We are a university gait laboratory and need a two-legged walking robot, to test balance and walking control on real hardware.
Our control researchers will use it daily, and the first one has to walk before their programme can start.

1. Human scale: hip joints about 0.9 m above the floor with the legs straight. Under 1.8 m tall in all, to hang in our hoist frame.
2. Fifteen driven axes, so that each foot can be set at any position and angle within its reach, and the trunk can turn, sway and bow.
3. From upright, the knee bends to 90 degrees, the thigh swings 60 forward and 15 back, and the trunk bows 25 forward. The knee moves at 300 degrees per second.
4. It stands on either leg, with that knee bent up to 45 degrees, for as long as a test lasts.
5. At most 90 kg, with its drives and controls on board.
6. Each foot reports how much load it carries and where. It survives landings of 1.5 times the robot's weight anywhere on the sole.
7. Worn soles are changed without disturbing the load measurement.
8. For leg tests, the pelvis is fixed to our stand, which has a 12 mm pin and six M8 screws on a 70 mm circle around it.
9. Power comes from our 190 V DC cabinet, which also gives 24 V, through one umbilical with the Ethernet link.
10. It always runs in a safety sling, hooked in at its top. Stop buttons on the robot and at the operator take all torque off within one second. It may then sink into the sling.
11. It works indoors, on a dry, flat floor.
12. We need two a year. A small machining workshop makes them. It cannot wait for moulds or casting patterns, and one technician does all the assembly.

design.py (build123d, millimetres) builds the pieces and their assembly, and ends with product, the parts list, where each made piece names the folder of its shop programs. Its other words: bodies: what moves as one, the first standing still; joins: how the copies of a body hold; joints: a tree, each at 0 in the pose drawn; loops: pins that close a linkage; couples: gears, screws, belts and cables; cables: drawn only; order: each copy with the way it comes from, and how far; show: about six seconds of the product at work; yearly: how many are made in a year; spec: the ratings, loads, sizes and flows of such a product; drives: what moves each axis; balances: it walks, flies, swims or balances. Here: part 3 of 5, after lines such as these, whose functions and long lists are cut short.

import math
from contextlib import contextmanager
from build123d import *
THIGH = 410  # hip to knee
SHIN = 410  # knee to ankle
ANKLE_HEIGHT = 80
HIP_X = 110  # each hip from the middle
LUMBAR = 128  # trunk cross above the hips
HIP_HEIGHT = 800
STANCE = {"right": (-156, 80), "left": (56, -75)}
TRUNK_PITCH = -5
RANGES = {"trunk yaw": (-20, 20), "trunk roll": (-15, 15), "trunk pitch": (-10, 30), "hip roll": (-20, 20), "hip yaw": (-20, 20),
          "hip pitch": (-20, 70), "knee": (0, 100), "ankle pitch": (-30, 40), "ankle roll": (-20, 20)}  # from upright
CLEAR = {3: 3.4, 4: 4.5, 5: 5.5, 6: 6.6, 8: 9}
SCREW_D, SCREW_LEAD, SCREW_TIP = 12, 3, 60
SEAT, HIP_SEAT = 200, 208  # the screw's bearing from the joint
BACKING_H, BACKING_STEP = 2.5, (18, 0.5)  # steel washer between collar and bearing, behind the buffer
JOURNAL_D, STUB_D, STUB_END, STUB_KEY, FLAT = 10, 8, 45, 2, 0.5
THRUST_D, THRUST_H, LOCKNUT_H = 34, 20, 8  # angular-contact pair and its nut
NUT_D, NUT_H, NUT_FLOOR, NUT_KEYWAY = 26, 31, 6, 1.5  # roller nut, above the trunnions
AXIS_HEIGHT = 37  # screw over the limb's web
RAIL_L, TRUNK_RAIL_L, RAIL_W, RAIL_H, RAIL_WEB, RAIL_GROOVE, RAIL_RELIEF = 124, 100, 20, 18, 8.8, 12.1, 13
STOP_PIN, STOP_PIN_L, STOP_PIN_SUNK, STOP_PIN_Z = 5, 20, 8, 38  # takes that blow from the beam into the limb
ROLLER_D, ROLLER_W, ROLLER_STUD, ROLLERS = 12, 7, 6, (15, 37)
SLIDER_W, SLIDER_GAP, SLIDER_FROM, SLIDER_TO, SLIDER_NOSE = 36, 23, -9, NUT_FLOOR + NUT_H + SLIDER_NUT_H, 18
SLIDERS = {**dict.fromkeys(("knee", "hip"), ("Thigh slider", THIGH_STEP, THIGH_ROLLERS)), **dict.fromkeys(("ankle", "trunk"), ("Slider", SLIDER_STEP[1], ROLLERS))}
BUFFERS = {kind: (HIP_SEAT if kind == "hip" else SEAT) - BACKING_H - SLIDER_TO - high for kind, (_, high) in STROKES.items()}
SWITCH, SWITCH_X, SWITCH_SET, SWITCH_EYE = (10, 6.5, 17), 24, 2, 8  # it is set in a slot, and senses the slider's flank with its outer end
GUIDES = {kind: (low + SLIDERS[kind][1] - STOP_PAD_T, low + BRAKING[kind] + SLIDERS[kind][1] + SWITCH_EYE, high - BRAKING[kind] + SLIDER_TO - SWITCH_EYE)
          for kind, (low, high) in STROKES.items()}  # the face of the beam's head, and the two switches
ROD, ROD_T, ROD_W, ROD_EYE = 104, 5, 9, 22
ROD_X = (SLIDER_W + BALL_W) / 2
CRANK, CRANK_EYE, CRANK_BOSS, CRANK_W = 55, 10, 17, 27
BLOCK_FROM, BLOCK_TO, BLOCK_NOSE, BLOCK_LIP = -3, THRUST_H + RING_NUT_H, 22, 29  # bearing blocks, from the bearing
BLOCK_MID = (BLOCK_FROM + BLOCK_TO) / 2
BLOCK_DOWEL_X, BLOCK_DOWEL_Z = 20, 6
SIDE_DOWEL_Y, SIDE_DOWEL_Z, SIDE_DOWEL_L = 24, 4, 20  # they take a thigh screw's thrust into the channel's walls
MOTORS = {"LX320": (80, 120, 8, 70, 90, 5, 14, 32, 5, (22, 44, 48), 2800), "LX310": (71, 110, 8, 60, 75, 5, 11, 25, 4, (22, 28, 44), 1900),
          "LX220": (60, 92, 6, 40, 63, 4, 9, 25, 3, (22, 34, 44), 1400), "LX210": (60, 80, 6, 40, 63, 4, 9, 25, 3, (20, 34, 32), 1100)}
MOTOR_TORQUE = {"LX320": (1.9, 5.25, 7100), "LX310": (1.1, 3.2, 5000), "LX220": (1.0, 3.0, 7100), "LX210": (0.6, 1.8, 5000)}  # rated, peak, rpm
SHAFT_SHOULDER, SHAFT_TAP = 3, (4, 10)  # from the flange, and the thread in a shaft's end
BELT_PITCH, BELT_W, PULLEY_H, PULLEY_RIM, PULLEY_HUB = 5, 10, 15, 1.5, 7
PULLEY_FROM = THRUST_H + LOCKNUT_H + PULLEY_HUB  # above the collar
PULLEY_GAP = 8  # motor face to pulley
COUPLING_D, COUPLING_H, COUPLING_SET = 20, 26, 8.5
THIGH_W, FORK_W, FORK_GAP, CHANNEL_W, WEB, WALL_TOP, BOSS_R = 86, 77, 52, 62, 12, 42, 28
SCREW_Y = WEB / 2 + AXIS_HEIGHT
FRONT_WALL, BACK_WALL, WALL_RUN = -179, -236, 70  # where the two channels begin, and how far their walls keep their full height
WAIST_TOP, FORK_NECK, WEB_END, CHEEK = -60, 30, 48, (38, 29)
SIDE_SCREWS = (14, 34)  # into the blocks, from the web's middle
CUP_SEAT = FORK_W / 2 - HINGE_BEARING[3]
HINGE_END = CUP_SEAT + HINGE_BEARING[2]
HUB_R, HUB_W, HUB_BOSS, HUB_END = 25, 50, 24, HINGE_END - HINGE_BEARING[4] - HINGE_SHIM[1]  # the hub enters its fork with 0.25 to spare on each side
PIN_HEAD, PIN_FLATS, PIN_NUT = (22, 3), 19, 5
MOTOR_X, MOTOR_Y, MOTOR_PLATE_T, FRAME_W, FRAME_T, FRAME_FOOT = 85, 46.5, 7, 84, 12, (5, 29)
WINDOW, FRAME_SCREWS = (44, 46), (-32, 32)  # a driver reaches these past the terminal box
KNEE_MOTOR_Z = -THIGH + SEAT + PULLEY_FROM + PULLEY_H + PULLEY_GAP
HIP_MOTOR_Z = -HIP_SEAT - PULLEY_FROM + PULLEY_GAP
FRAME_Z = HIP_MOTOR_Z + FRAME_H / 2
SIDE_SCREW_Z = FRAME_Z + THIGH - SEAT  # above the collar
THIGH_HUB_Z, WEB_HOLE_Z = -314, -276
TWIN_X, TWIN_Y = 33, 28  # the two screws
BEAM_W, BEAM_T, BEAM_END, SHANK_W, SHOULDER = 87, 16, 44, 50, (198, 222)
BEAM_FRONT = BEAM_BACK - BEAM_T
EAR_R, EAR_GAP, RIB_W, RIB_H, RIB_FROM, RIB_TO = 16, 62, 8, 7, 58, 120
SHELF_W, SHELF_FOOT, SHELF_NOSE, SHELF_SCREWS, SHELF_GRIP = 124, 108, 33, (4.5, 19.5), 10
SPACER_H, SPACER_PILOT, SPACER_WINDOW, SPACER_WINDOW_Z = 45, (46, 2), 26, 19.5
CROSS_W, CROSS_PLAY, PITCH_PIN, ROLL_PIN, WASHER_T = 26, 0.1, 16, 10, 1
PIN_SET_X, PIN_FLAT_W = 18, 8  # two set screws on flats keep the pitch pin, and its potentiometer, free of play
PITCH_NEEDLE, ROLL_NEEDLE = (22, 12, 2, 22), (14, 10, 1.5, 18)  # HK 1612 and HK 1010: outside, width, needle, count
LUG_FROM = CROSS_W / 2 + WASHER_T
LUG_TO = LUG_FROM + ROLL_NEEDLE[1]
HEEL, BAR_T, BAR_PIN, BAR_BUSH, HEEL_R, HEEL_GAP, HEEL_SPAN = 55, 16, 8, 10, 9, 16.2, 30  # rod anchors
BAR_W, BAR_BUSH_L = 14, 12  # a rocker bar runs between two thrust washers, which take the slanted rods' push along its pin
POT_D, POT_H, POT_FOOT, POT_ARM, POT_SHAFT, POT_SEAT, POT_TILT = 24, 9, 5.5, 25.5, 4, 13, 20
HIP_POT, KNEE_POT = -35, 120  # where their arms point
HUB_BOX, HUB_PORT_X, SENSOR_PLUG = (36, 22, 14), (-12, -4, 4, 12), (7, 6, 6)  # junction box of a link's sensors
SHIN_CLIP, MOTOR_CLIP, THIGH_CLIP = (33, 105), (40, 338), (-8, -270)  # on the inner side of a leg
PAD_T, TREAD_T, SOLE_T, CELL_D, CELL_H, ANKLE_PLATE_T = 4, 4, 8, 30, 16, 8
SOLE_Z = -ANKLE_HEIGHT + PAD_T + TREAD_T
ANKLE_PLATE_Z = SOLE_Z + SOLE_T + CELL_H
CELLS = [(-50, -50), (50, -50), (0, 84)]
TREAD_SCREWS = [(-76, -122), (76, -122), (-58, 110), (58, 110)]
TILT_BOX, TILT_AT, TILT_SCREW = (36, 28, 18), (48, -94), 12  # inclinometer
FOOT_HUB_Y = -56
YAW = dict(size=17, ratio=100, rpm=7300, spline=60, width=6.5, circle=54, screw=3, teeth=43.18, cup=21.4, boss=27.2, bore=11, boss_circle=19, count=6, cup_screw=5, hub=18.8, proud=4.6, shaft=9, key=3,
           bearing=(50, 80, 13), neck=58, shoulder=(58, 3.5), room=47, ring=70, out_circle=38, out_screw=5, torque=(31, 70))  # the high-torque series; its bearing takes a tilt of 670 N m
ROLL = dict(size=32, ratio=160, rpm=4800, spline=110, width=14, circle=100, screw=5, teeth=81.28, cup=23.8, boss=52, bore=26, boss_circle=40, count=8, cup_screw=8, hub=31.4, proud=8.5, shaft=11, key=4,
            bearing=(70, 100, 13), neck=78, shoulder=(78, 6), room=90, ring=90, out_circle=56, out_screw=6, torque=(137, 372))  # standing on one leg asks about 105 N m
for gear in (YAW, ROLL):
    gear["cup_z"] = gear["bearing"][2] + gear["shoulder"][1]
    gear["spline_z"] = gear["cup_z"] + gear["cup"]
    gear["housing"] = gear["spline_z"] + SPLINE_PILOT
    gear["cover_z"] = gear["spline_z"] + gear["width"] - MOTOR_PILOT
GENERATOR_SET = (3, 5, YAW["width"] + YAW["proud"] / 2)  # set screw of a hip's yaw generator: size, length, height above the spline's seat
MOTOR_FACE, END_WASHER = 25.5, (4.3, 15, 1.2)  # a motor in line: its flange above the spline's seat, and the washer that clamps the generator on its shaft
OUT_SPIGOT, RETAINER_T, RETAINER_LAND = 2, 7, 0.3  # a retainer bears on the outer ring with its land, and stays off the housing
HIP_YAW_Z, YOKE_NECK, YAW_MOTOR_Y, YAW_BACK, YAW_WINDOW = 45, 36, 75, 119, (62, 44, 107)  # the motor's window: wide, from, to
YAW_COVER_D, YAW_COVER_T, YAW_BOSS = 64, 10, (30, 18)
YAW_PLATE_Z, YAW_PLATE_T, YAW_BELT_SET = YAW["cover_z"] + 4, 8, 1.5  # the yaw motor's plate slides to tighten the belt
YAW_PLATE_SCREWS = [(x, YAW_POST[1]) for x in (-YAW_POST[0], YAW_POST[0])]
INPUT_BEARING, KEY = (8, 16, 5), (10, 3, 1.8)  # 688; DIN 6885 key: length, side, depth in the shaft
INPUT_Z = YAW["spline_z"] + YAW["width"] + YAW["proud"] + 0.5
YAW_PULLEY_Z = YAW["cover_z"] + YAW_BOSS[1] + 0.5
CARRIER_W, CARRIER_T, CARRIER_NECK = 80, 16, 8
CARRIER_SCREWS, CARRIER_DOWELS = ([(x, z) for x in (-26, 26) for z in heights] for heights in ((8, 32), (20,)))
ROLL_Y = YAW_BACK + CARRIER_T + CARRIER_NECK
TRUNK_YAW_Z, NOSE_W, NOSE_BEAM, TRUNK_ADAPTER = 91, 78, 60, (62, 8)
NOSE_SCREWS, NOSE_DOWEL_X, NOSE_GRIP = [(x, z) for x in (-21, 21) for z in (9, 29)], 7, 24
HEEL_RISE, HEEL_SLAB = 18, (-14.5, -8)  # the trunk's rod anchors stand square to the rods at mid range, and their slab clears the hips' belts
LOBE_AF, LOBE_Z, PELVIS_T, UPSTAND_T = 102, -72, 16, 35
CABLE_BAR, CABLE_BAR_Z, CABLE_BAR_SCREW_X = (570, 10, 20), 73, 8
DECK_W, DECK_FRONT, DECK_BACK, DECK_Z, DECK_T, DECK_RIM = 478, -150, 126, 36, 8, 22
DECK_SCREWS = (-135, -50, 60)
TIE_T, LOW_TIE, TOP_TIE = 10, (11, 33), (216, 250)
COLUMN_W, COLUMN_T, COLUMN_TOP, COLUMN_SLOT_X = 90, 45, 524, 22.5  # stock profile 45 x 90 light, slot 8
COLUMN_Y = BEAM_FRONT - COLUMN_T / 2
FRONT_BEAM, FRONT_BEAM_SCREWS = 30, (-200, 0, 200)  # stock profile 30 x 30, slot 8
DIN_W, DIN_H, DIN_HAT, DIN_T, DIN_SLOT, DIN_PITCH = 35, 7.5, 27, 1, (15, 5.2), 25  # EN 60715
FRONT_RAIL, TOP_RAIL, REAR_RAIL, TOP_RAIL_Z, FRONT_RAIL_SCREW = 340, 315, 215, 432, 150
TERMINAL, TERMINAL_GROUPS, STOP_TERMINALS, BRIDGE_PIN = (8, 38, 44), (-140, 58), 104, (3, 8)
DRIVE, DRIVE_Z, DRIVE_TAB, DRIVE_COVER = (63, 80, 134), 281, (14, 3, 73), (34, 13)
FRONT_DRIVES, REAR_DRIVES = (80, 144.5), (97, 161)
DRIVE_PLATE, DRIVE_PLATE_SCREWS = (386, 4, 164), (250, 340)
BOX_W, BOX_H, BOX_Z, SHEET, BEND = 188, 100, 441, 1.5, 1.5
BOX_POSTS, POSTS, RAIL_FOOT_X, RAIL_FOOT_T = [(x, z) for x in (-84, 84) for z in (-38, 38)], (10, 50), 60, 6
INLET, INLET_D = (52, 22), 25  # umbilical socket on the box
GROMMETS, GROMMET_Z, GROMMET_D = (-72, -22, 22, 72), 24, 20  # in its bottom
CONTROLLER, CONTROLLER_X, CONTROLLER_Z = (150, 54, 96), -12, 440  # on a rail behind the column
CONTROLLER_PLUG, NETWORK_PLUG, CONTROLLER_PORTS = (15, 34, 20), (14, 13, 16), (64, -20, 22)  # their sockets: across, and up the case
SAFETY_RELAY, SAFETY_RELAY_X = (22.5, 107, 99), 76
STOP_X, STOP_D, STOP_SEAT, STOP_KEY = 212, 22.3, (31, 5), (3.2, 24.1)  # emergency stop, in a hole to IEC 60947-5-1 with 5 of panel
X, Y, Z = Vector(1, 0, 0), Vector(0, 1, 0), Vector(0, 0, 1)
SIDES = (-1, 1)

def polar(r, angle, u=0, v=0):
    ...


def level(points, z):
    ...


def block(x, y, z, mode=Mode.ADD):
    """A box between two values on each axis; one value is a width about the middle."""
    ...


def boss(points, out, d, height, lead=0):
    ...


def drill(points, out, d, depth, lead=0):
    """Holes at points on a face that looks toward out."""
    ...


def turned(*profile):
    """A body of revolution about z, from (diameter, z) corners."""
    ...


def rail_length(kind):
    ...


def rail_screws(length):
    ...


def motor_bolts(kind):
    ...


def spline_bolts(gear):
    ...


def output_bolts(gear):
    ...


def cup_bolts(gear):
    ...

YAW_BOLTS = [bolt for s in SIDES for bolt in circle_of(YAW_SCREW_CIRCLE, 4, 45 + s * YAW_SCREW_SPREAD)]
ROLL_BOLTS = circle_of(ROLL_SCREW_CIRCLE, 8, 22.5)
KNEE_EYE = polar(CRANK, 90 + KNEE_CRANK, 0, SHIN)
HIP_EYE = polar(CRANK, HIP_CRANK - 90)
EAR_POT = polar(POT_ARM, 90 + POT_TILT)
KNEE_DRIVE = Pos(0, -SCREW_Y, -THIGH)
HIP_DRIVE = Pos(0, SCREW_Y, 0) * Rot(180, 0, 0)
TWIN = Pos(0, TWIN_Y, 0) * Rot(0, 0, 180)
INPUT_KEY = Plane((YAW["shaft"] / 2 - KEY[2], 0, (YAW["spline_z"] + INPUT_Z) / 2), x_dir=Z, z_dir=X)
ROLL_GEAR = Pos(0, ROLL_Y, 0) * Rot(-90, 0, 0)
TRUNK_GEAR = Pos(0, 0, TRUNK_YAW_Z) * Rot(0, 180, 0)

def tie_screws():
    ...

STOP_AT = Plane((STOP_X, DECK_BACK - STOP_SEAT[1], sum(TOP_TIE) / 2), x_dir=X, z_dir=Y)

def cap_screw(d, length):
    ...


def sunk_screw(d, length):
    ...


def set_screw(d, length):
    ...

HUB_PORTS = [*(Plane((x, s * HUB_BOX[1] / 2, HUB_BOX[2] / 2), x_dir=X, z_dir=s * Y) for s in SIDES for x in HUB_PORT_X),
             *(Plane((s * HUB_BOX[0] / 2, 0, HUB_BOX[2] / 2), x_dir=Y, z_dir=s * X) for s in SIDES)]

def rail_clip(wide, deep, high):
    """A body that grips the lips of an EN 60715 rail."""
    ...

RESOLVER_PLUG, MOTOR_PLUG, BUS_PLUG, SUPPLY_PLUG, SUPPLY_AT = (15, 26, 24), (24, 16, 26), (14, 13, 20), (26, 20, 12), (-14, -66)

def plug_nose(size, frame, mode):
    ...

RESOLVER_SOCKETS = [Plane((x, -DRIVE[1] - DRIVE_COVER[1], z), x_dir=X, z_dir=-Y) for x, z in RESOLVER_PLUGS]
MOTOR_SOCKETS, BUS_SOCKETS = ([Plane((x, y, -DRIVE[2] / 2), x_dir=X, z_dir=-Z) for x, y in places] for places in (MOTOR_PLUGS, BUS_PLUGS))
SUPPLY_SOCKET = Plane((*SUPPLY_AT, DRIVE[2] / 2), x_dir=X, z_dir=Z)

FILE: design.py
def make_servo_drive():
    """Its back lies on y = 0, its front toward -y."""
    wide, deep, high = DRIVE
    with BuildPart() as drive:
        block(wide, (-deep, 0), high)
        block(DRIVE_TAB[0], (-DRIVE_TAB[1], 0), 2 * DRIVE_TAB[2] + 12)
        drill([(0, -DRIVE_TAB[1], s * DRIVE_TAB[2]) for s in SIDES], -Y, CLEAR[4], DRIVE_TAB[1])
        for z in range(-52, 0, 8):
            block((7, wide / 2 - 4), (-deep, 2 - deep), (z, z + 3), Mode.SUBTRACT)  # vents
        drill([(x, -deep, z) for x in (11, 23) for z in (14, 26)], -Y, 4, 1)  # lamps
        for motor_socket, bus_socket in zip(MOTOR_SOCKETS, BUS_SOCKETS):
            plug_nose(MOTOR_PLUG, motor_socket, Mode.SUBTRACT)
            plug_nose(BUS_PLUG, bus_socket, Mode.SUBTRACT)
        plug_nose(SUPPLY_PLUG, SUPPLY_SOCKET, Mode.SUBTRACT)
    return drive.part


def make_feedback_module():
    wide, deep, high = DRIVE
    with BuildPart() as module:
        block((-wide / 2, DRIVE_COVER[0] - wide / 2), (-deep - DRIVE_COVER[1], -deep), (-41, high / 2 - 3))
        block(wide, (-deep - DRIVE_COVER[1], 1.5 - deep - DRIVE_COVER[1]), (45, 47), Mode.SUBTRACT)  # seam of its top cap
        for socket in RESOLVER_SOCKETS:
            plug_nose(RESOLVER_PLUG, socket, Mode.SUBTRACT)
    return module.part


def standoff(length, stud=0):
    with BuildPart() as part:
        with BuildSketch():
            RegularPolygon(5.5 / 2, 6, major_radius=False)
        extrude(amount=length)
        drill([(0, 0, length)], Z, 3, 10)
        if stud:
            boss([(0, 0, 0)], -Z, 3, stud)
    return part.part


CONTROLLER_SOCKETS = [Plane((CONTROLLER_PORTS[0], y, DIN_H + CONTROLLER[1]), x_dir=X, z_dir=Z) for y in CONTROLLER_PORTS[1:]]


def make_controller():
    wide, deep, high = CONTROLLER
    with BuildPart() as case:
        rail_clip(wide, deep, high)
        for x in range(-60, 61, 16):
            block((x - 0.5, x + 0.5), high, (DIN_H + deep - 2, DIN_H + deep), Mode.SUBTRACT)  # seams of its input and output slices
        for size, socket in zip((CONTROLLER_PLUG, NETWORK_PLUG), CONTROLLER_SOCKETS):
            plug_nose(size, socket, Mode.SUBTRACT)
    return case.part


def make_safety_relay():
    wide, deep, high = SAFETY_RELAY
    with BuildPart() as relay:
        rail_clip(wide, deep, high)
        for s in SIDES:
            block(wide, (s * (high / 2 - 14), s * high), (DIN_H + deep - 25, DIN_H + deep), Mode.SUBTRACT)
            drill([(x, s * (high / 2 - 7), DIN_H + deep - 25) for x in (-7.5, -2.5, 2.5, 7.5)], Z, 3.5, 4)  # screws of its plug-in terminals
    return relay.part


def make_umbilical_socket():
    with BuildPart() as socket:
        turned((0, -12), (INLET_D, -12), (INLET_D, 0), (30, 0), (30, 6), (25, 6), (25, 22), (21, 22), (21, 12), (0, 12))
    return socket.part


def make_umbilical_plug():
    with BuildPart() as part:
        turned((0, 12), (21, 12), (21, 22), (29, 22), (29, 34), (24, 36), (24, 50), (18, 58), (0, 58))
    return part.part


def make_grommet():
    d, bore, lip = GROMMET_D, GROMMET_D - 5, 2
    with BuildPart() as grommet:
        boss([(0, 0, 0), (0, 0, -SHEET - lip)], Z, d + 5, lip)
        fillet(grommet.edges(), 0.4 * lip)
        boss([(0, 0, 0)], -Z, d, SHEET)
        drill([(0, 0, lip)], Z, bore, SHEET + 2 * lip)
        fillet(grommet.edges().filter_by(GeomType.CIRCLE).filter_by(lambda edge: edge.radius < bore / 2 + 0.1), 0.2 * lip)
    return grommet.part


STOP_PANEL = TIE_T - STOP_SEAT[1]


def make_stop_button():
    with BuildPart() as button:
        turned((0, -STOP_PANEL - 8), (22, -STOP_PANEL - 8), (22, 0), (29, 0), (29, 9), (20, 9), (20, 14), (40, 14), (40, 21), (32, 27), (0, 28))
        block((0, STOP_KEY[1] - STOP_D / 2 - 0.8), STOP_KEY[0] - 0.6, (-2, 0))
    return button.part


def make_stop_contacts():
    with BuildPart() as contacts:
        block(30, 30, (-STOP_PANEL - 40, -STOP_PANEL))
        drill([(0, 0, -STOP_PANEL)], Z, 22, 10)
    return contacts.part


# ================================================================ putting it together
# Each piece is placed, given to its link and entered in the order of assembly in one call.
PLACES, BODIES, SCREWS = {}, {"pelvis": []}, {}
JOINS, JOINTS, LOOPS, COUPLES, DRIVES, STEPS = [], [], [], [], [], [[]]
MOTOR_AT, HUBS = {}, {}
SCREW_KINDS = {"Cap": ("ISO4762", cap_screw), "Sunk": ("ISO10642", sunk_screw), "Set": ("ISO4026", set_screw)}


def spot(at, point=(0, 0, 0)):
    return (at * Pos(Vector(point))).position


def way(at, vector):
    return spot(at, vector) - at.position


def on(at, point, out, x=None):
    """A place on a face: z points out of it."""
    return at * Plane(point, x_dir=x, z_dir=out).location


def copy_of(piece, body, at):
    PLACES.setdefault(piece, []).append(at)
    name = f"{piece}-{len(PLACES[piece])}"
    BODIES.setdefault(body, []).append(name)
    return name


def step(names, at, *moves):
    """The copies come in against the moves, which lead from their place outward in the frame at."""
    moves = [way(at, move) for move in moves or [60 * Z]]
    STEPS[-1].append({"put": names, "path": moves} if len(moves) > 1 else {"put": names, "from": moves[0].normalized(), "travel": moves[0].length})


def put(piece, body, at, *moves, **joins):
    """joins names how it is held, and to what: press=..., glue=..., clamp=..."""
    name = copy_of(piece, body, at)
    step([name], at, *moves)
    JOINS.extend([name, other, how] for how, other in joins.items())
    return name


def put_unit(parts, at, *moves):
    """The parts of one bought unit, as (piece, body)."""
    names = [copy_of(piece, body, at) for piece, body in parts]
    step(names, at, *moves)
    return names


def lay(piece, body, at, how):
    STEPS[-1].append({"put": [name := copy_of(piece, body, at)], "in_place": how})
    return name


def screws(kind, size, length, body, at, points, out, travel=0):
    SCREWS[piece := f"{kind} screw M{size}x{length}"] = (kind, size, length)
    step([copy_of(piece, body, on(at, p, out)) for p in points], at, out * (travel or length + size + 1))


def dowels(body, at, points, out, host):
    for p in points:
        put("Dowel", body, on(at, Vector(p) - out * 7, out), 30 * Z, press=host)


@contextmanager
def built_aside(name, at, *moves):
    STEPS.append([])
    yield
    steps = STEPS.pop()
    STEPS[-1].append({"group": name, "steps": steps})
    step(["@" + name], at, *moves)


def joint(name, kind, base, body, at, axis, **more):
    JOINTS.append({"name": name, "type": kind, "on": base, "moves": body, "at": at.position, "axis": way(at, axis), **more})


def axis_joint(prefix, name, base, body, at, axis, now=0):
    joint(prefix + name, "hinge", base, body, at, axis, range=[round(end - now, 1) for end in RANGES[name]])


def motor(kind, name, body, at, rotor, key, *moves):
    """A motor on its flange; its shaft's key points toward key. Returns its case and rotor."""
    spin = Plane(at.position, x_dir=key, z_dir=way(at, Z)).location
    names = [copy_of(f"{kind} case", body, at), copy_of(f"{kind} flange", body, at), copy_of(f"{kind} rotor", rotor, spin)]
    step(names, at, *moves or [-80 * Z])
    MOTOR_AT[name] = (kind, body, at)
    return [names[0], names[2]]


def motor_screws(name, length):
    kind, body, at = MOTOR_AT[name]
    screws("Cap", MOTORS[kind][5], length, body, at, level(motor_bolts(kind), -MOTORS[kind][2]), -Z)


def lock(body, at, z, flat, length=5, size=4):
    """The set screw of a hub, which bears on the shaft at this radius."""
    screws("Set", size, length, body, at, [(0, -flat - length, z)], -Y)


def pot(body, moving, at, pin):
    _, shaft = put_unit([("Potentiometer", body), ("Potentiometer shaft", moving)], at, 30 * Z)
    JOINS.append([shaft, pin, "glue"])
    screws("Cap", 3, 12, body, at, [(POT_ARM, 0, POT_FOOT + 2)], Z)


def needle_bearing(label, body, moving, at, host, *moves):
    cup, _ = put_unit([(f"{label} needle cup", body), (f"{label} needles", moving)], at, *moves)
    JOINS.append([cup, host, "press"])


def sensor_hub(body, at):
    HUBS[body] = put("Sensor hub", body, at, 40 * Z), [at * port.location for port in HUB_PORTS]
    screws("Cap", 4, 16, body, at, [(0, 0, HUB_BOX[2] - 4)], Z)


def slotted_screw(length, body, at):
    """The screw of a plate that slides to tighten a belt."""
    put("Washer", body, at, 20 * Z)
    screws("Cap", 5, length, body, at, [(0, 0, WASHER_T)], Z)


# ---------------------------------------------------------------- screw drives
def guide(name, kind, limb, drive, switch_side):
    start, *switches = GUIDES[kind]
    foot = drive * Pos(0, AXIS_HEIGHT, start)
    with built_aside(f"{name} beam", foot, -70 * Y):
        beam = put("Trunk guide beam" if kind == "trunk" else "Guide beam", limb, foot)
        put("Stop pad", limb, foot, -30 * Y, glue=beam)
    screws("Sunk", 4, 25, limb, foot, [(0, -RAIL_H, z) for z in rail_screws(rail_length(kind))], -Y)
    put("Stop pin", limb, on(foot, (0, STOP_PIN_SUNK - STOP_PIN_L, STOP_PIN_Z), -Y, X), 30 * Z, press=beam)
    for z in switches:
        put("Limit switch", limb, at := on(drive, (switch_side * SWITCH_X, AXIS_HEIGHT, z), -Y, X))
        screws("Cap", 3, 10, limb, at, [(0, 0, SWITCH[1] - 3)], Z)


def travel_of(drive, eye):
    """Where the slider stands when its rods end at the eye."""
    x, y, z = (drive.inverse() * eye).position
    return z + math.sqrt(ROD**2 - x**2 - y**2)


def run_off(kind, drive, eye):
    """A slider leaves its beam at the bearing's end."""
    return (GUIDES[kind][0] + rail_length(kind) + ROLLER_D - SLIDERS[kind][2][0] - travel_of(drive, eye)) * Z, -120 * Y


def trunnion_pin(body, at, s, host):
    put("Trunnion pin", body, on(at, (s * SLIDER_W / 2, 0, 0), s * X), 25 * Z, press=host)


def trunnion_screws(body, at):
    """The rods come off a hip's or knee's crank by these."""
    for s in SIDES:
        put("Trunnion screw", body, on(at, (s * SLIDER_W / 2, 0, 0), s * X), 25 * Z)


def slider_with_rods(name, stroke, limb, drive, eye, eye_body, kind):
    """Slider, rollers and both rods. The rods end on a hinge or ball at the eye."""
    body, at = f"{name} slider", drive * Pos(0, 0, travel_of(drive, eye))
    piece, _, rollers = SLIDERS[stroke]
    slider, across = put(piece, body, at), way(drive, X)
    joint(body, "slide", limb, body, at, Z)
    for s in SIDES:
        for z in rollers:
            put("Guide roller", body, on(at, (s * SLIDER_GAP / 2, AXIS_HEIGHT - RAIL_H / 2, z), -s * X, Y), (ROLLER_STUD + 0.5) * Z, 30 * X)
    for s, which in zip(SIDES, "ab"):
        rod, top, low = f"{name} rod {which}", spot(at, (s * ROD_X, 0, 0)), eye.position + s * ROD_X * across
        along = (top - low).normalized()
        hang = Plane(top, x_dir=across - along * across.dot(along), z_dir=along).location
        with built_aside(rod, at, 40 * s * X):
            link = put("Rod", rod, hang)
            for z, point, owner in ((0, top, body), (-ROD, low, eye_body)):
                names = [copy_of("Rod bearing ring", rod, on(hang, (0, 0, z), X)), copy_of("Rod bearing ball", owner, Plane(point, z_dir=across).location)]
                step(names, hang, 20 * X)
                JOINS.append([names[0], link, "press"])
        trunnion_pin(body, at, s, slider)
        joint(rod, kind, body, rod, at * Pos(s * ROD_X, 0, 0), X)
        LOOPS.append({"between": [rod, eye_body], "at": low, "axis": across, **({"type": kind} if kind == "ball" else {})})
    return slider, at


def hang_screw(name, stroke, limb, drive, collar, slider_at):
    """The roller screw goes in through its bearing's bore, and is locked there."""
    body, slider, top = f"{name} screw", f"{name} slider", drive * Pos(0, 0, collar)
    below, away = collar + STUB_END + 2 - (drive.inverse() * slider_at).position.Z, -70 * Y
    kind = "Hip roller" if collar == HIP_SEAT else "Roller"
    screw, nut = copy_of(f"{kind} screw", body, drive), copy_of(f"{kind} nut", slider, slider_at * Pos(0, 0, NUT_FLOOR))
    step([screw, nut], drive, (collar + BLOCK_TO + 2 - SCREW_TIP) * Z, away)
    put("Slider ring nut", slider, slider_at * Pos(0, 0, NUT_FLOOR + NUT_H), (below - NUT_FLOOR - NUT_H) * Z, away)
    lock(slider, slider_at, NUT_FLOOR + NUT_H / 2, NUT_D / 2 - NUT_KEYWAY, 6)
    with built_aside(f"{name} buffer", top, (BUFFERS[stroke] + BACKING_H + STUB_END + 2) * Z, away):
        washer = put("Buffer washer", body, top)
        put(f"{stroke.title()} buffer", body, top * Pos(0, 0, -BACKING_H), -20 * Z, glue=washer)
    put_unit([("Thrust bearing outer ring", limb), ("Thrust bearing inner ring", body)], top, (STUB_END + 2) * Z, away)
    put("Bearing ring nut", limb, top * Pos(0, 0, THRUST_H), (STUB_END - THRUST_H + 2) * Z, away)
    put("Screw locknut", body, top * Pos(0, 0, THRUST_H), (STUB_END - THRUST_H + 2) * Z, away)
    joint(body, "hinge", limb, body, top, Z)
    COUPLES.append({"follows": body, "drive": slider, "ratio": -360 / SCREW_LEAD, "between": [screw, nut], "unit": True})


def screw_rating(kind, lever, motors=1):
    """Rated and peak torque and speed of a joint at mid stroke; screw and linkage lose a third."""
    ratio, (rated, peak, rpm) = 2 * math.pi * lever / SCREW_LEAD, MOTOR_TORQUE[kind]  # toward both ends the ratio falls, to two thirds at hip and knee
    return {"rated": round(motors * rated * ratio * 0.66), "peak": round(motors * peak * ratio * 0.66), "speed": round(6 * rpm / ratio), "brake": False}


def belt_frame(at, start, end):
    """At the first pulley, with x toward the second."""
    return on(at, start, Z, Vector(end) - Vector(start))


def belt_stage(piece, body, at, follows, drive, pulleys):
    joint(follows, "hinge", body, follows, at, Z)
    COUPLES.append({"follows": follows, "drive": drive, "between": pulleys, "belt": lay(piece, body, at, "threaded")})


# ---------------------------------------------------------------- thigh
def thigh_clip(s):
    """On the thigh's inner side, where it tapers toward the knee."""
    (y, z), slope = THIGH_CLIP, (THIGH_W - FORK_W) / 2 / (BACK_WALL + THIGH - FORK_NECK)
    return Plane((-s * (THIGH_W / 2 + slope * (z - BACK_WALL)), y, z), x_dir=(-s * slope, 0, 1), z_dir=(-s, 0, -slope))


def thigh(side, s, at, hip_eye, knee_eye):
    """The thigh with both its drives; s is the side that its motors lie on."""
    body = f"{side} thigh"
    beam = put("Thigh", body, at)
    for z in (0, -THIGH):
        for t in (s, -s):
            put("Hinge bearing outer ring", body, on(at, (t * CUP_SEAT, 0, z), t * X), 30 * Z, press=beam)
    stages = []
    for name, kind, drive, collar, eye, eye_body, flange, y in ((f"{side} knee", "knee", KNEE_DRIVE, SEAT, knee_eye, f"{side} shin", KNEE_MOTOR_Z, -1),
                                                                 (f"{side} hip pitch", "hip", HIP_DRIVE, HIP_SEAT, hip_eye, f"{side} yoke", HIP_MOTOR_Z, 1)):
        level_z = flange - PULLEY_GAP - PULLEY_H
        lower = belt_frame(at, (s * MOTOR_X, y * MOTOR_Y, level_z), (0, y * SCREW_Y, level_z))
        drive = at * drive
        top = drive * Pos(0, 0, collar)
        guide(name, kind, body, drive, 1)
        with built_aside(f"{name} slider", drive, *run_off(kind, drive, eye)):
            _, slider_at = slider_with_rods(name, kind, body, drive, eye, eye_body, "hinge")
        dowels(body, top, [(t * BLOCK_DOWEL_X, AXIS_HEIGHT, BLOCK_DOWEL_Z) for t in SIDES], -Y, beam)
        put("Screw block", body, top, -70 * Y)
        for t in SIDES:
            put("Pull dowel", body, on(top, (t * (THIGH_W / 2 - SIDE_DOWEL_L), SCREW_Y - SIDE_DOWEL_Y, SIDE_DOWEL_Z), t * X), 25 * Z, press=beam)
            if y > 0 or t != s:
                screws("Cap", 6, 16, body, top, [(t * (THIGH_W / 2 - 6), SCREW_Y - v, SIDE_SCREW_Z) for v in SIDE_SCREWS], t * X)
        spin = Plane(drive.position, x_dir=way(lower, X) * -s, z_dir=way(drive, Z)).location
        hang_screw(name, kind, body, spin, collar, slider_at)
        wheel = put("Screw pulley", f"{name} screw", spin * Pos(0, 0, collar + PULLEY_FROM), 22 * Z, -70 * Y)
        lock(f"{name} screw", spin, collar + PULLEY_FROM - PULLEY_HUB / 2, STUB_D / 2 - FLAT, 10)
        stages.append((name, lower, wheel, flange, y))
    put("Motor frame", body, frame := at * Pos(s * MOTOR_X, 0, FRAME_Z) * Rot(0, 90 - s * 90, 0), 60 * X)
    screws("Cap", 6, 25, body, frame, [(FRAME_FOOT[0] - FRAME_W / 2, -y, 0) for y in SIDE_SCREWS], X)
    for name, lower, wheel, flange, y in reversed(stages):
        plate = at * Pos(s * MOTOR_X, y * MOTOR_Y, flange - MOTOR_PLATE_T) * Rot(0, 0, 90 + y * 90)
        rotor, face = f"{name} rotor", on(at, (s * MOTOR_X, y * MOTOR_Y, flange), -Z, Y)
        hub = Plane(lower.position, x_dir=way(lower, X) * y * s, z_dir=way(at, Z)).location
        with built_aside(f"{name} motor", plate, -100 * Y):
            put("Motor plate", body, plate)
            by = motor("LX320", name, body, face, rotor, way(hub, X))
            motor_screws(name, 14)
        for x in FRAME_SCREWS:
            slotted_screw(16, body, on(plate, (x, MOTOR_Y, MOTOR_PLATE_T * (y < 0)), -y * Z))
        driver = put("Motor pulley", rotor, hub, -25 * Z, 100 * s * way(hub.inverse() * at, X))
        lock(rotor, hub, -PULLEY_HUB / 2, MOTORS["LX320"][6] / 2, 6)
        belt_stage("Thigh belt", body, lower, rotor, f"{name} screw", [driver, wheel])
        DRIVES.append({"joint": name, "by": by, **screw_rating("LX320", CRANK)})
    sensor_hub(body, on(at, (0, WEB / 2, THIGH_HUB_Z), Y, X))
    put("Cable clip", body, at * thigh_clip(s).location, 20 * Z, glue=beam)

def hinge_pin(s, at, fork, hub, pot_angle):
    """Pin, cones, shims, locknut and potentiometer of a hip or knee; at lies on the axis, in the thigh's frame."""
    near, far, clear = on(at, (0, 0, 0), s * X), on(at, (0, 0, 0), -s * X, Y), HINGE_END + PIN_NUT + 3 - HUB_END
    with built_aside(f"{hub} pin", near, 100 * Z):
        pin = put("Hinge pin", hub, near)
        put("Hinge bearing inner ring", hub, near * Pos(0, 0, CUP_SEAT), -100 * Z)
        put("Hinge shim", hub, near * Pos(0, 0, HUB_END), -100 * Z)
    for piece, z in (("Hinge shim", HUB_END), ("Hinge bearing inner ring", CUP_SEAT), ("Pin locknut", HINGE_END)):
        put(piece, hub, far * Pos(0, 0, z), (clear + HUB_END - z) * Z, -80 * X)
    pot(fork, hub, on(at, (s * FORK_W / 2, 0, 0), s * X, (0, *polar(1, pot_angle))), pin)


# ---------------------------------------------------------------- ankle and lumbar joint
def rocker_places(anchors, cross):
    """The rocker bars lie on the fork's anchors and stay parallel to the cross."""
    return {s: Plane(spot(anchors, (s * TWIN_X, HEEL, 0)), x_dir=way(cross, X), z_dir=way(cross, Z)).location for s in SIDES}


def twin_drive(prefix, stroke, kind, limb, beam, at, cross_body, cross, fork_body, anchors, box_way, pot_side):
    """Two screws side by side, and the cross below them. Returns both motors and the cross block."""
    base = at * TWIN
    drives, rockers, motors, sliders = {s: base * Pos(-s * TWIN_X, 0, 0) for s in SIDES}, rocker_places(anchors, cross), [], {}
    names = {s: f"{prefix} {'right' if s < 0 else 'left'}" for s in SIDES}
    for s in SIDES:
        guide(names[s], stroke, limb, drives[s], s)
    for s in SIDES:
        name, rocker = names[s], f"{names[s]} rocker"
        with built_aside(f"{name} slider", drives[s], *run_off(stroke, drives[s], rockers[s])):
            _, sliders[s] = slider_with_rods(name, stroke, limb, drives[s], rockers[s], rocker, "ball")
            bar = put("Rocker bar", rocker, rockers[s], -40 * Z)
            put("Rocker bush", rocker, on(rockers[s], (0, -BAR_BUSH_L / 2, 0), -Y), -25 * Z, press=bar)
            for t in SIDES:
                trunnion_pin(rocker, rockers[s], t, bar)
        joint(rocker, "hinge", fork_body, rocker, rockers[s], Y)
    top = base * Pos(0, 0, SEAT)
    dowels(limb, top, [(s * BLOCK_DOWEL_X, AXIS_HEIGHT, BLOCK_DOWEL_Z) for s in SIDES], -Y, beam)
    put("Motor shelf", limb, top, -80 * Y)
    screws("Cap", 8, 80, limb, top, [(0, -SHELF_NOSE, z) for z in SHELF_SCREWS], -Y)
    for s in SIDES:
        name, screw, collar = names[s], f"{names[s]} screw", drives[s] * Pos(0, 0, SEAT)
        hang_screw(name, stroke, limb, drives[s], SEAT, sliders[s])
        with built_aside(f"{name} motor", collar, (STUB_END - BLOCK_TO + SPACER_PILOT[1]) * Z, -100 * Y):
            spacer = put("Motor spacer", limb, collar * Pos(0, 0, BLOCK_TO))
            face = on(collar, (0, 0, BLOCK_TO + SPACER_H), -Z, way(base.inverse() * at, box_way(s)))
            motors.append(motor(kind, name, limb, face, screw, way(collar, X)))
            motor_screws(name, 14)
            put("Coupling", screw, coupling := collar * Pos(0, 0, STUB_END + 0.5), -50 * Z)
            lock(screw, coupling, COUPLING_SET, MOTORS[kind][6] / 2)
        screws("Cap", 4, 20, limb, collar, level(motor_bolts(kind), BLOCK_TO - SHELF_GRIP), -Z, 50)
        lock(screw, coupling, -COUPLING_SET, STUB_D / 2 - FLAT, 6)
        put("Window cap", limb, on(collar, (0, -MOTORS[kind][0] / 2, BLOCK_TO + SPACER_WINDOW_Z), -Y), 15 * Z, press=spacer)
    sensor_hub(limb, on(top, (TWIN_X, -SHELF_NOSE, BLOCK_MID - 2), -Y, X))
    for s in SIDES:
        needle_bearing("Pitch", limb, cross_body, on(at, (s * (BEAM_W - PITCH_NEEDLE[1]) / 2, 0, 0), s * X), beam, 30 * Z)
    with built_aside(f"{prefix} cross", at, -60 * Z):
        middle = put("Cross block", cross_body, cross)
        for s in SIDES:
            put("Pitch washer", cross_body, on(cross, (s * (EAR_GAP - CROSS_PLAY) / 2, 0, 0), s * X), 20 * Z, glue=middle)
    pin = put("Pitch pin", cross_body, on(cross, (0, 0, 0), pot_side * X, pot_side * Z), 100 * Z)
    for s in SIDES:
        lock(cross_body, cross * Pos(s * PIN_SET_X, 0, 0), 0, PITCH_PIN / 2 - FLAT)
    pot(limb, cross_body, on(at, (pot_side * BEAM_W / 2, 0, 0), pot_side * X, (0, *EAR_POT)), pin)
    return motors, middle


def fork_bearings(body, cross_body, at, fork, rise=0):
    """The thrust washers are glued to the aluminium, so that the steel of cross and rocker bars runs on bronze."""
    for s in SIDES:
        needle_bearing("Roll", body, cross_body, on(at, (0, s * (LUG_FROM + LUG_TO) / 2, 0), s * Y, Z), fork, 14 * Z, 60 * X)
        put("Roll washer", body, on(at, (0, s * LUG_FROM, 0), s * Y, Z), -5 * Z, 40 * X, glue=fork)
        for t in SIDES:
            put("Rocker washer", body, on(at, (t * TWIN_X, HEEL + s * HEEL_GAP / 2, rise), s * Y, Z), -5 * Z, 40 * X, glue=fork)


def close_fork(body, at, fork, cross_body, middle, rise=0):
    """The pins that join a fork to its cross and to both rocker bars."""
    pin = put("Roll pin", cross_body, on(at, (0, 0, 0), -Y), 80 * Z, press=middle)
    pot(body, cross_body, on(at, (0, -LUG_TO, 0), -Y, -Z), pin)
    for s in SIDES:
        put("Rocker pin", body, on(at, (s * TWIN_X, HEEL - HEEL_SPAN / 2, rise), Y, Z), (HEEL_SPAN + 1) * Z, -(8 + rise) * X, 60 * Z, press=fork)


def twin_ratings(pitch, roll, kind, motors):
    DRIVES.append({"joint": pitch, "by": motors[0], "with": roll, **screw_rating(kind, HEEL, 2)})
    DRIVES.append({"joint": roll, "by": motors[1], "with": pitch, **screw_rating(kind, TWIN_X, 2)})


def foot(body, cross_body, s, at):
    sole = at * Pos(0, 0, SOLE_Z)
    put("Sole plate", body, sole)
    for x, y in CELLS:
        put("Load cell", body, sole * Pos(x, y, SOLE_T))
    screws("Sunk", 6, 14, body, sole, level(CELLS, 0), -Z)
    tread = put("Tread plate", body, sole * Pos(0, 0, -TREAD_T), -30 * Z)
    screws("Cap", 4, 12, body, sole, level(TREAD_SCREWS, SOLE_T), Z)
    put("Sole pad", body, at * Pos(0, 0, -ANKLE_HEIGHT), -30 * Z, glue=tread)
    plate = put("Ankle plate", body, at)
    screws("Cap", 6, 14, body, at, level(CELLS, ANKLE_PLATE_Z + ANKLE_PLATE_T), Z)
    fork_bearings(body, cross_body, at, plate)
    put("Inclinometer", body, tilt := sole * Pos(s * TILT_AT[0], TILT_AT[1], SOLE_T))
    screws("Cap", 4, 20, body, tilt, [(t * TILT_SCREW, 0, TILT_BOX[2] - 4.5) for t in SIDES], Z)
    return plate


# ---------------------------------------------------------------- strain-wave gears
def gear_bearing(label, gear, body, output, at, output_at):
    """Crossed roller bearing with the output flange, its retainer, and the ring potentiometer. Returns the wiper."""
    with built_aside(f"{output} bearing", at, -40 * Z):
        put_unit([(f"{label} bearing outer ring", body), (f"{label} bearing inner ring", output)], at)
        put(f"{label} output flange", output, output_at, 30 * Z)
    retainer = put(f"{label} retainer", body, at * Rot(180, 0, 0), 40 * Z)
    screws("Sunk", 4, 16, body, at, level(YAW_BOLTS if gear is YAW else ROLL_BOLTS, -RETAINER_T), -Z)
    track, wiper = put_unit([(f"{label} angle track", body), (f"{label} angle wiper", output)], at, -30 * Z)
    JOINS.append([track, retainer, "glue"])
    return wiper


def gear_set(label, gear, body, fixed, output, at):
    """The flange's screws and both splines, from the motor's side; at turns with the output. Returns the flexspline."""
    size, splines = gear["out_screw"], at * Pos(0, 0, gear["spline_z"])
    screws("Cap", size, {5: 20, 6: 25}[size], output, at, level(output_bolts(gear), gear["cup_z"] - size), Z)
    cup = put(f"{label} flexspline", output, splines)
    screws("Cap", gear["cup_screw"], 2 * gear["cup_screw"], output, at, level(cup_bolts(gear), gear["cup_z"] + gear["screw"]), Z)
    put(f"{label} circular spline", body, fixed * Pos(0, 0, gear["spline_z"]))
    return cup


def gear_input(name, gear, body, rotor, at, generator, cup):
    joint(rotor, "hinge", body, rotor, at, Z)
    COUPLES.append({"follows": rotor, "drive": name, "ratio": -gear["ratio"], "between": [generator, cup], "unit": True})


def gear_rating(name, gear, kind, by):
    rated, peak, rpm = MOTOR_TORQUE[kind]
    torques = [round(min(limit, torque * gear["ratio"] * 0.7)) for limit, torque in zip(gear["torque"], (rated, peak))]
    DRIVES.append({"joint": name, "by": by, "rated": torques[0], "peak": torques[1], "speed": 6 * min(rpm, gear["rpm"]) / gear["ratio"], "brake": False})


def adapter_screws(gear, at, sunk):
    screws("Cap", gear["screw"], 30, "pelvis", at, level(spline_bolts(gear), gear["spline_z"] + MOTOR_FACE - sunk), Z)


def clamp_generator(name, label, gear, at, kind, by, cup):
    """On the bench the wave generator goes onto the motor's key, and an end washer clamps it against the shoulder."""
    rotor, under = f"{name} rotor", on(at, (0, 0, gear["spline_z"]), -Z)
    generator = put(f"{label} wave generator", rotor, at * Pos(0, 0, gear["spline_z"]), -40 * Z)
    put("End washer", rotor, under, 20 * Z)
    screws("Cap", *SHAFT_TAP, rotor, under, [(0, 0, END_WASHER[2])], Z)
    gear_input(name, gear, "pelvis", rotor, at, generator, cup)
    gear_rating(name, gear, kind, by)


def roll_drive(name, at, output, output_at):
    """A hip's roll gear, with its motor in line behind the pelvis."""
    cup = gear_set("Roll", ROLL, "pelvis", at, output, output_at)
    with built_aside(f"{name} motor", at, 60 * Z):
        put("Roll motor adapter", "pelvis", at * Pos(0, 0, ROLL["cover_z"]))
        by = motor("LX310", name, "pelvis", on(at, (0, 0, ROLL["spline_z"] + MOTOR_FACE), -Z, -Y), f"{name} rotor", way(at, X))
        motor_screws(name, 16)
        clamp_generator(name, "Roll", ROLL, at, "LX310", by, cup)
    adapter_screws(ROLL, at, ROLL["screw"] + 0.5)


def trunk_yaw_drive(name, at):
    """Its motor hangs under the pelvis, with the terminal box to the back, clear of both thighs."""
    cup, face = gear_set("Yaw", YAW, "pelvis", at, "lumbar fork", at), on(at, (0, 0, YAW["spline_z"] + MOTOR_FACE), -Z, Y)
    put("Trunk motor adapter", "pelvis", at * Pos(0, 0, YAW["cover_z"]))
    adapter_screws(YAW, at, 4)
    with built_aside(f"{name} motor", at, 60 * Z):
        by = motor("LX210", name, "pelvis", face, f"{name} rotor", way(at, X))
        put("Spigot ring", "pelvis", face, 40 * Z, glue=f"LX210 flange-{len(PLACES['LX210 flange'])}")
        put("Generator sleeve", f"{name} rotor", at * Pos(0, 0, YAW["spline_z"] + YAW["width"] + YAW["proud"]), -40 * Z)
        clamp_generator(name, "Yaw", YAW, at, "LX210", by, cup)
    motor_screws(name, 14)


def hip_block(side, s, at):
    """Yaw housing with its gear, belt and motor, the yoke below and the carrier behind."""
    body, yoke, name = f"{side} carrier", f"{side} yoke", f"{side} hip yaw"
    shaft_body, rotor, gear = f"{name} input", f"{name} rotor", at * Pos(0, 0, HIP_YAW_Z)
    housing = put("Yaw housing", body, gear)
    wiper, spin = gear_bearing("Yaw", YAW, body, yoke, gear, gear), gear * Rot(0, 0, 90)
    by = motor("LX210", name, body, gear * Pos(0, YAW_MOTOR_Y, YAW_PLATE_Z) * Rot(0, 0, 90 + s * 90), rotor, way(spin, X), -90 * Z)
    put("Yaw motor plate", body, gear * Pos(0, 0, YAW_PLATE_Z), 40 * Z)
    motor_screws(name, 12)
    for x, y in YAW_PLATE_SCREWS:
        slotted_screw(18, body, gear * Pos(x, y, YAW_PLATE_Z + YAW_PLATE_T))
    put("Hip yoke", yoke, at, -40 * Z, glue=wiper)
    cup = gear_set("Yaw", YAW, body, gear, yoke, gear)
    with built_aside(f"{name} cover", gear, 60 * Z):
        cover = put("Yaw cover", body, gear)
        bearings = [put_unit([("Input bearing outer ring", body), ("Input bearing inner ring", shaft_body)], gear * Pos(0, 0, INPUT_Z + k * INPUT_BEARING[2]), -30 * Z) for k in (1, 0)]
        with built_aside(shaft_body, spin, -50 * Z):
            shaft = put("Yaw input shaft", shaft_body, spin)
            put("Parallel key", shaft_body, spin * INPUT_KEY.location, 10 * Z, press=shaft)
            generator = put("Yaw wave generator", shaft_body, spin * Pos(0, 0, YAW["spline_z"]), -30 * Z)
            lock(shaft_body, spin, YAW["spline_z"] + GENERATOR_SET[2], YAW["shaft"] / 2, GENERATOR_SET[1], GENERATOR_SET[0])
        for outer, inner in bearings:
            JOINS.extend([[outer, cover, "glue"], [inner, shaft, "press"]])
    screws("Cap", 3, 25, body, gear, level(spline_bolts(YAW), YAW["cover_z"] + YAW_COVER_T), Z)
    first = spin * Pos(0, 0, YAW_PULLEY_Z)
    wheel = put("Yaw gear pulley", shaft_body, first, 30 * Z)
    lock(shaft_body, first, PULLEY_H / 2, STUB_D / 2 - FLAT, 10)
    driver = put("Yaw motor pulley", rotor, second := first * Pos(YAW_MOTOR_Y, 0, 0), 30 * Z)
    lock(rotor, second, PULLEY_H / 2, MOTORS["LX210"][6] / 2, 10)
    gear_input(name, YAW, body, shaft_body, gear, generator, cup)
    belt_stage("Yaw belt", body, second * Rot(0, 0, 180), rotor, shaft_body, [driver, wheel])
    gear_rating(name, YAW, "LX210", by)
    dowels(body, gear, [(x, YAW_BACK, z) for x, z in CARRIER_DOWELS], Y, housing)
    carrier = put("Hip carrier", body, at, 40 * Y)
    screws("Cap", 6, 20, body, gear, [(x, YAW_BACK + CARRIER_T - 6.5, z) for x, z in CARRIER_SCREWS], Y)
    return carrier


# ---------------------------------------------------------------- legs
PELVIS = Pos(0, 0, HIP_HEIGHT)
FRAMES = {"pelvis": PELVIS}


def leg_angles(s, x, y, lift=0):
    """Hip roll, hip pitch, knee and ankle pitch that set a level foot at x, y."""
    drop, out = HIP_HEIGHT - ANKLE_HEIGHT - lift, x - s * HIP_X
    down = math.hypot(drop, out)
    knee = 2 * math.degrees(math.acos(math.hypot(down, y) / (THIGH + SHIN)))
    hip = knee / 2 - math.degrees(math.atan2(y, down))
    return math.degrees(math.atan2(-out, drop)), hip, knee, knee - hip


def shin_clips(s):
    """On the front of the shin and of its inner motor."""
    return [Plane((-s * x, y, z), x_dir=Z, z_dir=-Y) for (x, z), y in ((SHIN_CLIP, BEAM_FRONT), (MOTOR_CLIP, TWIN_Y - MOTORS["LX220"][0] / 2))]


def leg(side, s):
    roll, hip, knee, ankle = leg_angles(s, *STANCE[side])
    centre = PELVIS * Pos(s * HIP_X, 0, 0)
    yoke = centre * Rot(0, roll, 0)
    upper = yoke * Rot(-hip, 0, 0)
    lower = upper * Pos(0, 0, -THIGH) * Rot(knee, 0, 0) * Pos(0, 0, -SHIN)
    cross = lower * Rot(-ankle, 0, 0)
    sole = cross * Rot(0, -roll, 0)
    body = {part: f"{side} {part}" for part in ("carrier", "yoke", "thigh", "shin", "cross", "foot")}
    FRAMES.update(zip(body.values(), (yoke, yoke, upper, lower, cross, sole)))
    prefix, hip_eye, knee_eye, knee_at = f"{side} ", yoke * Pos(0, *HIP_EYE), lower * Pos(0, *KNEE_EYE), upper * Pos(0, 0, -THIGH)
    axis_joint(prefix, "hip roll", "pelvis", body["carrier"], yoke, Y, roll)
    axis_joint(prefix, "hip yaw", body["carrier"], body["yoke"], yoke, Z)
    axis_joint(prefix, "hip pitch", body["yoke"], body["thigh"], yoke, -X, hip)
    axis_joint(prefix, "knee", body["thigh"], body["shin"], knee_at, X, knee)
    axis_joint(prefix, "ankle pitch", body["shin"], body["cross"], cross, -X, ankle)
    axis_joint(prefix, "ankle roll", body["cross"], body["foot"], cross, Y, -roll)

    gear = centre * ROLL_GEAR
    wiper = gear_bearing("Roll", ROLL, "pelvis", body["carrier"], gear, yoke * ROLL_GEAR)
    with built_aside(f"{side} hip", PELVIS, -200 * Y):
        JOINS.append([wiper, hip_block(side, s, yoke), "glue"])
    roll_drive(f"{side} hip roll", gear, body["carrier"], yoke * ROLL_GEAR)

    with built_aside(f"{side} thigh", upper, -120 * Z):
        thigh(side, s, upper, hip_eye, knee_eye)
    hinge_pin(s, upper, body["thigh"], body["yoke"], HIP_POT)
    trunnion_screws(body["yoke"], hip_eye)
    with built_aside(f"{side} shank", upper, -120 * Z):
        shin = put("Shin", body["shin"], lower)
        motors, middle = twin_drive(f"{side} ankle", "ankle", "LX220", body["shin"], shin, lower, body["cross"], cross, body["foot"], sole, lambda t: t * X, -s)
        for place, host in zip(shin_clips(s), (shin, motors[SIDES.index(-s)][0])):
            put("Cable clip", body["shin"], lower * place.location, 20 * Z, glue=host)
        with built_aside(f"{side} foot", sole, -80 * Z):
            plate = foot(body["foot"], body["cross"], s, sole)
        close_fork(body["foot"], sole, plate, body["cross"], middle)
        sensor_hub(body["foot"], sole * Pos(0, FOOT_HUB_Y, ANKLE_PLATE_Z + ANKLE_PLATE_T))
    hinge_pin(s, knee_at, body["thigh"], body["shin"], KNEE_POT)
    trunnion_screws(body["shin"], knee_eye)
    twin_ratings(f"{side} ankle pitch", f"{side} ankle roll", "LX220", motors)


# ---------------------------------------------------------------- pelvis and trunk
LUMBAR_AT = PELVIS * Pos(0, 0, LUMBAR)
TRUNK = LUMBAR_AT * Rot(TRUNK_PITCH, 0, 0)
FRAMES.update({"lumbar fork": LUMBAR_AT, "lumbar cross": LUMBAR_AT, "trunk": TRUNK})
DRIVE_AT = [Pos(s * x, BEAM_FRONT, DRIVE_Z) for s in SIDES for x in FRONT_DRIVES] + [Pos(s * x, BEAM_FRONT + DRIVE_PLATE[1], DRIVE_Z) * Rot(0, 0, 180) for s in SIDES for x in REAR_DRIVES]
DRIVE_AXES = [*(axes for side in STANCE for axes in ((f"{side} knee", f"{side} hip pitch"), (f"{side} ankle right", f"{side} ankle left"))),
              ("trunk right", "trunk yaw"), ("right hip yaw", "right hip roll"), ("trunk left",), ("left hip roll", "left hip yaw")]
BOX_BACK = BEAM_FRONT - COLUMN_T - DIN_H - RAIL_FOOT_T
FRONT_RAIL_AT = Pos(0, DECK_FRONT, DECK_Z + DECK_T + FRONT_BEAM / 2) * Rot(90, 0, 0)
TOP_RAIL_AT = Pos(0, BEAM_FRONT - COLUMN_T, TOP_RAIL_Z) * Rot(90, 0, 0)
REAR_RAIL_AT = Pos(0, BEAM_FRONT, CONTROLLER_Z) * Rot(-90, 0, 0)
CONTROLLER_AT = REAR_RAIL_AT * Pos(CONTROLLER_X, 0, 0)


def pelvis():
    plate = put("Pelvis", "pelvis", PELVIS)
    put("Stand bush", "pelvis", on(PELVIS, (0, ROLL_Y, LOBE_Z), -Y), 30 * Z, press=plate)
    dowels("pelvis", PELVIS, [(s * NOSE_DOWEL_X, ROLL_Y, TRUNK_YAW_Z - YAW["housing"] / 2) for s in SIDES], -Y, plate)
    put("Pelvis nose", "pelvis", PELVIS, -40 * Y)
    screws("Cap", 8, 40, "pelvis", PELVIS, [(x, ROLL_Y + NOSE_GRIP, TRUNK_YAW_Z - z) for x, z in NOSE_SCREWS], Y)
    put("Cable bar", "pelvis", bar := PELVIS * Pos(0, ROLL_Y + UPSTAND_T + CABLE_BAR[1] / 2, CABLE_BAR_Z), 40 * Y)
    screws("Cap", 5, 18, "pelvis", bar, [(s * CABLE_BAR_SCREW_X, CABLE_BAR[1] / 2, 0) for s in SIDES], Y)
    sensor_hub("pelvis", on(PELVIS, (0, ROLL_Y + PELVIS_T, 0), Y, X))
    gear = PELVIS * TRUNK_GEAR
    wiper = gear_bearing("Yaw", YAW, "pelvis", "lumbar fork", gear, gear)
    fork = put("Lumbar fork", "lumbar fork", LUMBAR_AT, glue=wiper)
    fork_bearings("lumbar fork", "lumbar cross", LUMBAR_AT, fork, HEEL_RISE)
    axis_joint("", "trunk yaw", "pelvis", "lumbar fork", LUMBAR_AT, Z)
    axis_joint("", "trunk roll", "lumbar fork", "lumbar cross", LUMBAR_AT, Y)
    axis_joint("", "trunk pitch", "lumbar cross", "trunk", LUMBAR_AT, X, TRUNK_PITCH)
    trunk_yaw_drive("trunk yaw", gear)
    return fork


def slot_nuts(points, out, along, end):
    """They slide in from the profile's end, which lies at end in the direction along."""
    for p in points:
        put("Slot nut", "trunk", on(TRUNK, p, out, along.cross(out)), (end + 20 - Vector(p).dot(along)) * Y)


def column_nuts(heights, out):
    points = [(s * COLUMN_SLOT_X, COLUMN_Y + out.Y * COLUMN_T / 2, z) for z in heights for s in SIDES]
    slot_nuts(points, out, Z, COLUMN_TOP)
    return points


def column_rail(piece, at):
    column_nuts([at.position.Z], way(at, Z))
    rail = put(piece, "trunk", TRUNK * at, 30 * Z)
    screws("Cap", 5, 8, "trunk", TRUNK * at, [(s * COLUMN_SLOT_X, 0, DIN_T) for s in SIDES], Z)
    return rail


def clip_on(piece, at, rail, travel):
    return put(piece, "trunk", at, travel * X, clamp=rail)


def deck():
    y, middle = DECK_FRONT + FRONT_BEAM / 2, FRONT_RAIL_AT.position.Z
    put("Deck", "trunk", TRUNK * Pos(0, 0, DECK_Z), -150 * Y)
    screws("Sunk", 8, 25, "trunk", TRUNK, [(s * COLUMN_SLOT_X, COLUMN_Y, DECK_Z) for s in SIDES], -Z)
    put("Front beam", "trunk", TRUNK * Pos(0, y, middle), -60 * Y)
    slot_nuts([(x, y, DECK_Z + DECK_T) for x in FRONT_BEAM_SCREWS], -Z, X, DECK_W / 2)
    screws("Cap", 5, 16, "trunk", TRUNK, [(x, y, DECK_Z) for x in FRONT_BEAM_SCREWS], -Z)
    slot_nuts([(s * FRONT_RAIL_SCREW, DECK_FRONT, middle) for s in SIDES], -Y, X, DECK_W / 2)
    rail = put("Front rail", "trunk", TRUNK * FRONT_RAIL_AT, 30 * Z)
    screws("Cap", 5, 8, "trunk", TRUNK * FRONT_RAIL_AT, [(s * FRONT_RAIL_SCREW, 0, DIN_T) for s in SIDES], Z)
    row = ["Plus terminal"] * 2 + ["Minus terminal"] * 2 + ["Earth terminal"] * 2  # in and out; the earths are joined by the rail
    for start in TERMINAL_GROUPS:
        places = [start + k * TERMINAL[0] for k in range(len(row))]
        terminals = [clip_on(piece, TRUNK * FRONT_RAIL_AT * Pos(x, 0, 0), rail, FRONT_RAIL / 2 + 10 - x) for piece, x in zip(row, places)]
        for k in (0, 2):
            bridge = put("Terminal bridge", "trunk", TRUNK * FRONT_RAIL_AT * Pos(places[k] + TERMINAL[0] / 2, 0, TERMINAL[1]), 20 * Z)
            JOINS.extend([bridge, terminal, "press"] for terminal in terminals[k:k + 2])
    for s in SIDES:
        put("Side frame", "trunk", TRUNK * Pos(s * (DECK_W + DECK_T) / 2, 0, 0), 40 * s * X)
        screws("Cap", 4, 18, "trunk", TRUNK, [(s * (DECK_W / 2 + DECK_T), y, DECK_Z + DECK_T / 2) for y in DECK_SCREWS], s * X)
    put("Low tie", "trunk", TRUNK, 40 * Y)
    put("Top tie", "trunk", TRUNK, 40 * Y)
    for s in SIDES:
        screws("Cap", 4, 18, "trunk", TRUNK, [(s * (DECK_W / 2 + DECK_T), y, z) for y, z in tie_screws()], s * X)
    stop = TRUNK * STOP_AT.location
    put("Stop button", "trunk", stop, 40 * Z)
    put("Stop contacts", "trunk", stop, -10 * Z, -120 * Y)


def servo_drives():
    # The plugs are pushed in and then locked by their own screws or latches
    for k, place in enumerate(DRIVE_AT):
        at = TRUNK * place
        _, module = names = [copy_of("Servo drive", "trunk", at), copy_of("Feedback module", "trunk", at)]
        step(names, at, -120 * Y)
        screws("Cap", 4, 8, "trunk", at, [(0, -DRIVE_TAB[1], s * DRIVE_TAB[2]) for s in SIDES], -Y)
        for socket in BUS_SOCKETS:
            put("Bus plug", "trunk", at * socket.location, 20 * Z, press=names[0])
        for axis in range(len(DRIVE_AXES[k])):
            put("Resolver plug", "trunk", at * RESOLVER_SOCKETS[axis].location, 20 * Z, press=module)
            put("Motor plug", "trunk", at * MOTOR_SOCKETS[axis].location, 20 * Z, press=names[0])
        put("Supply plug", "trunk", at * SUPPLY_SOCKET.location, 20 * Z, press=names[0])
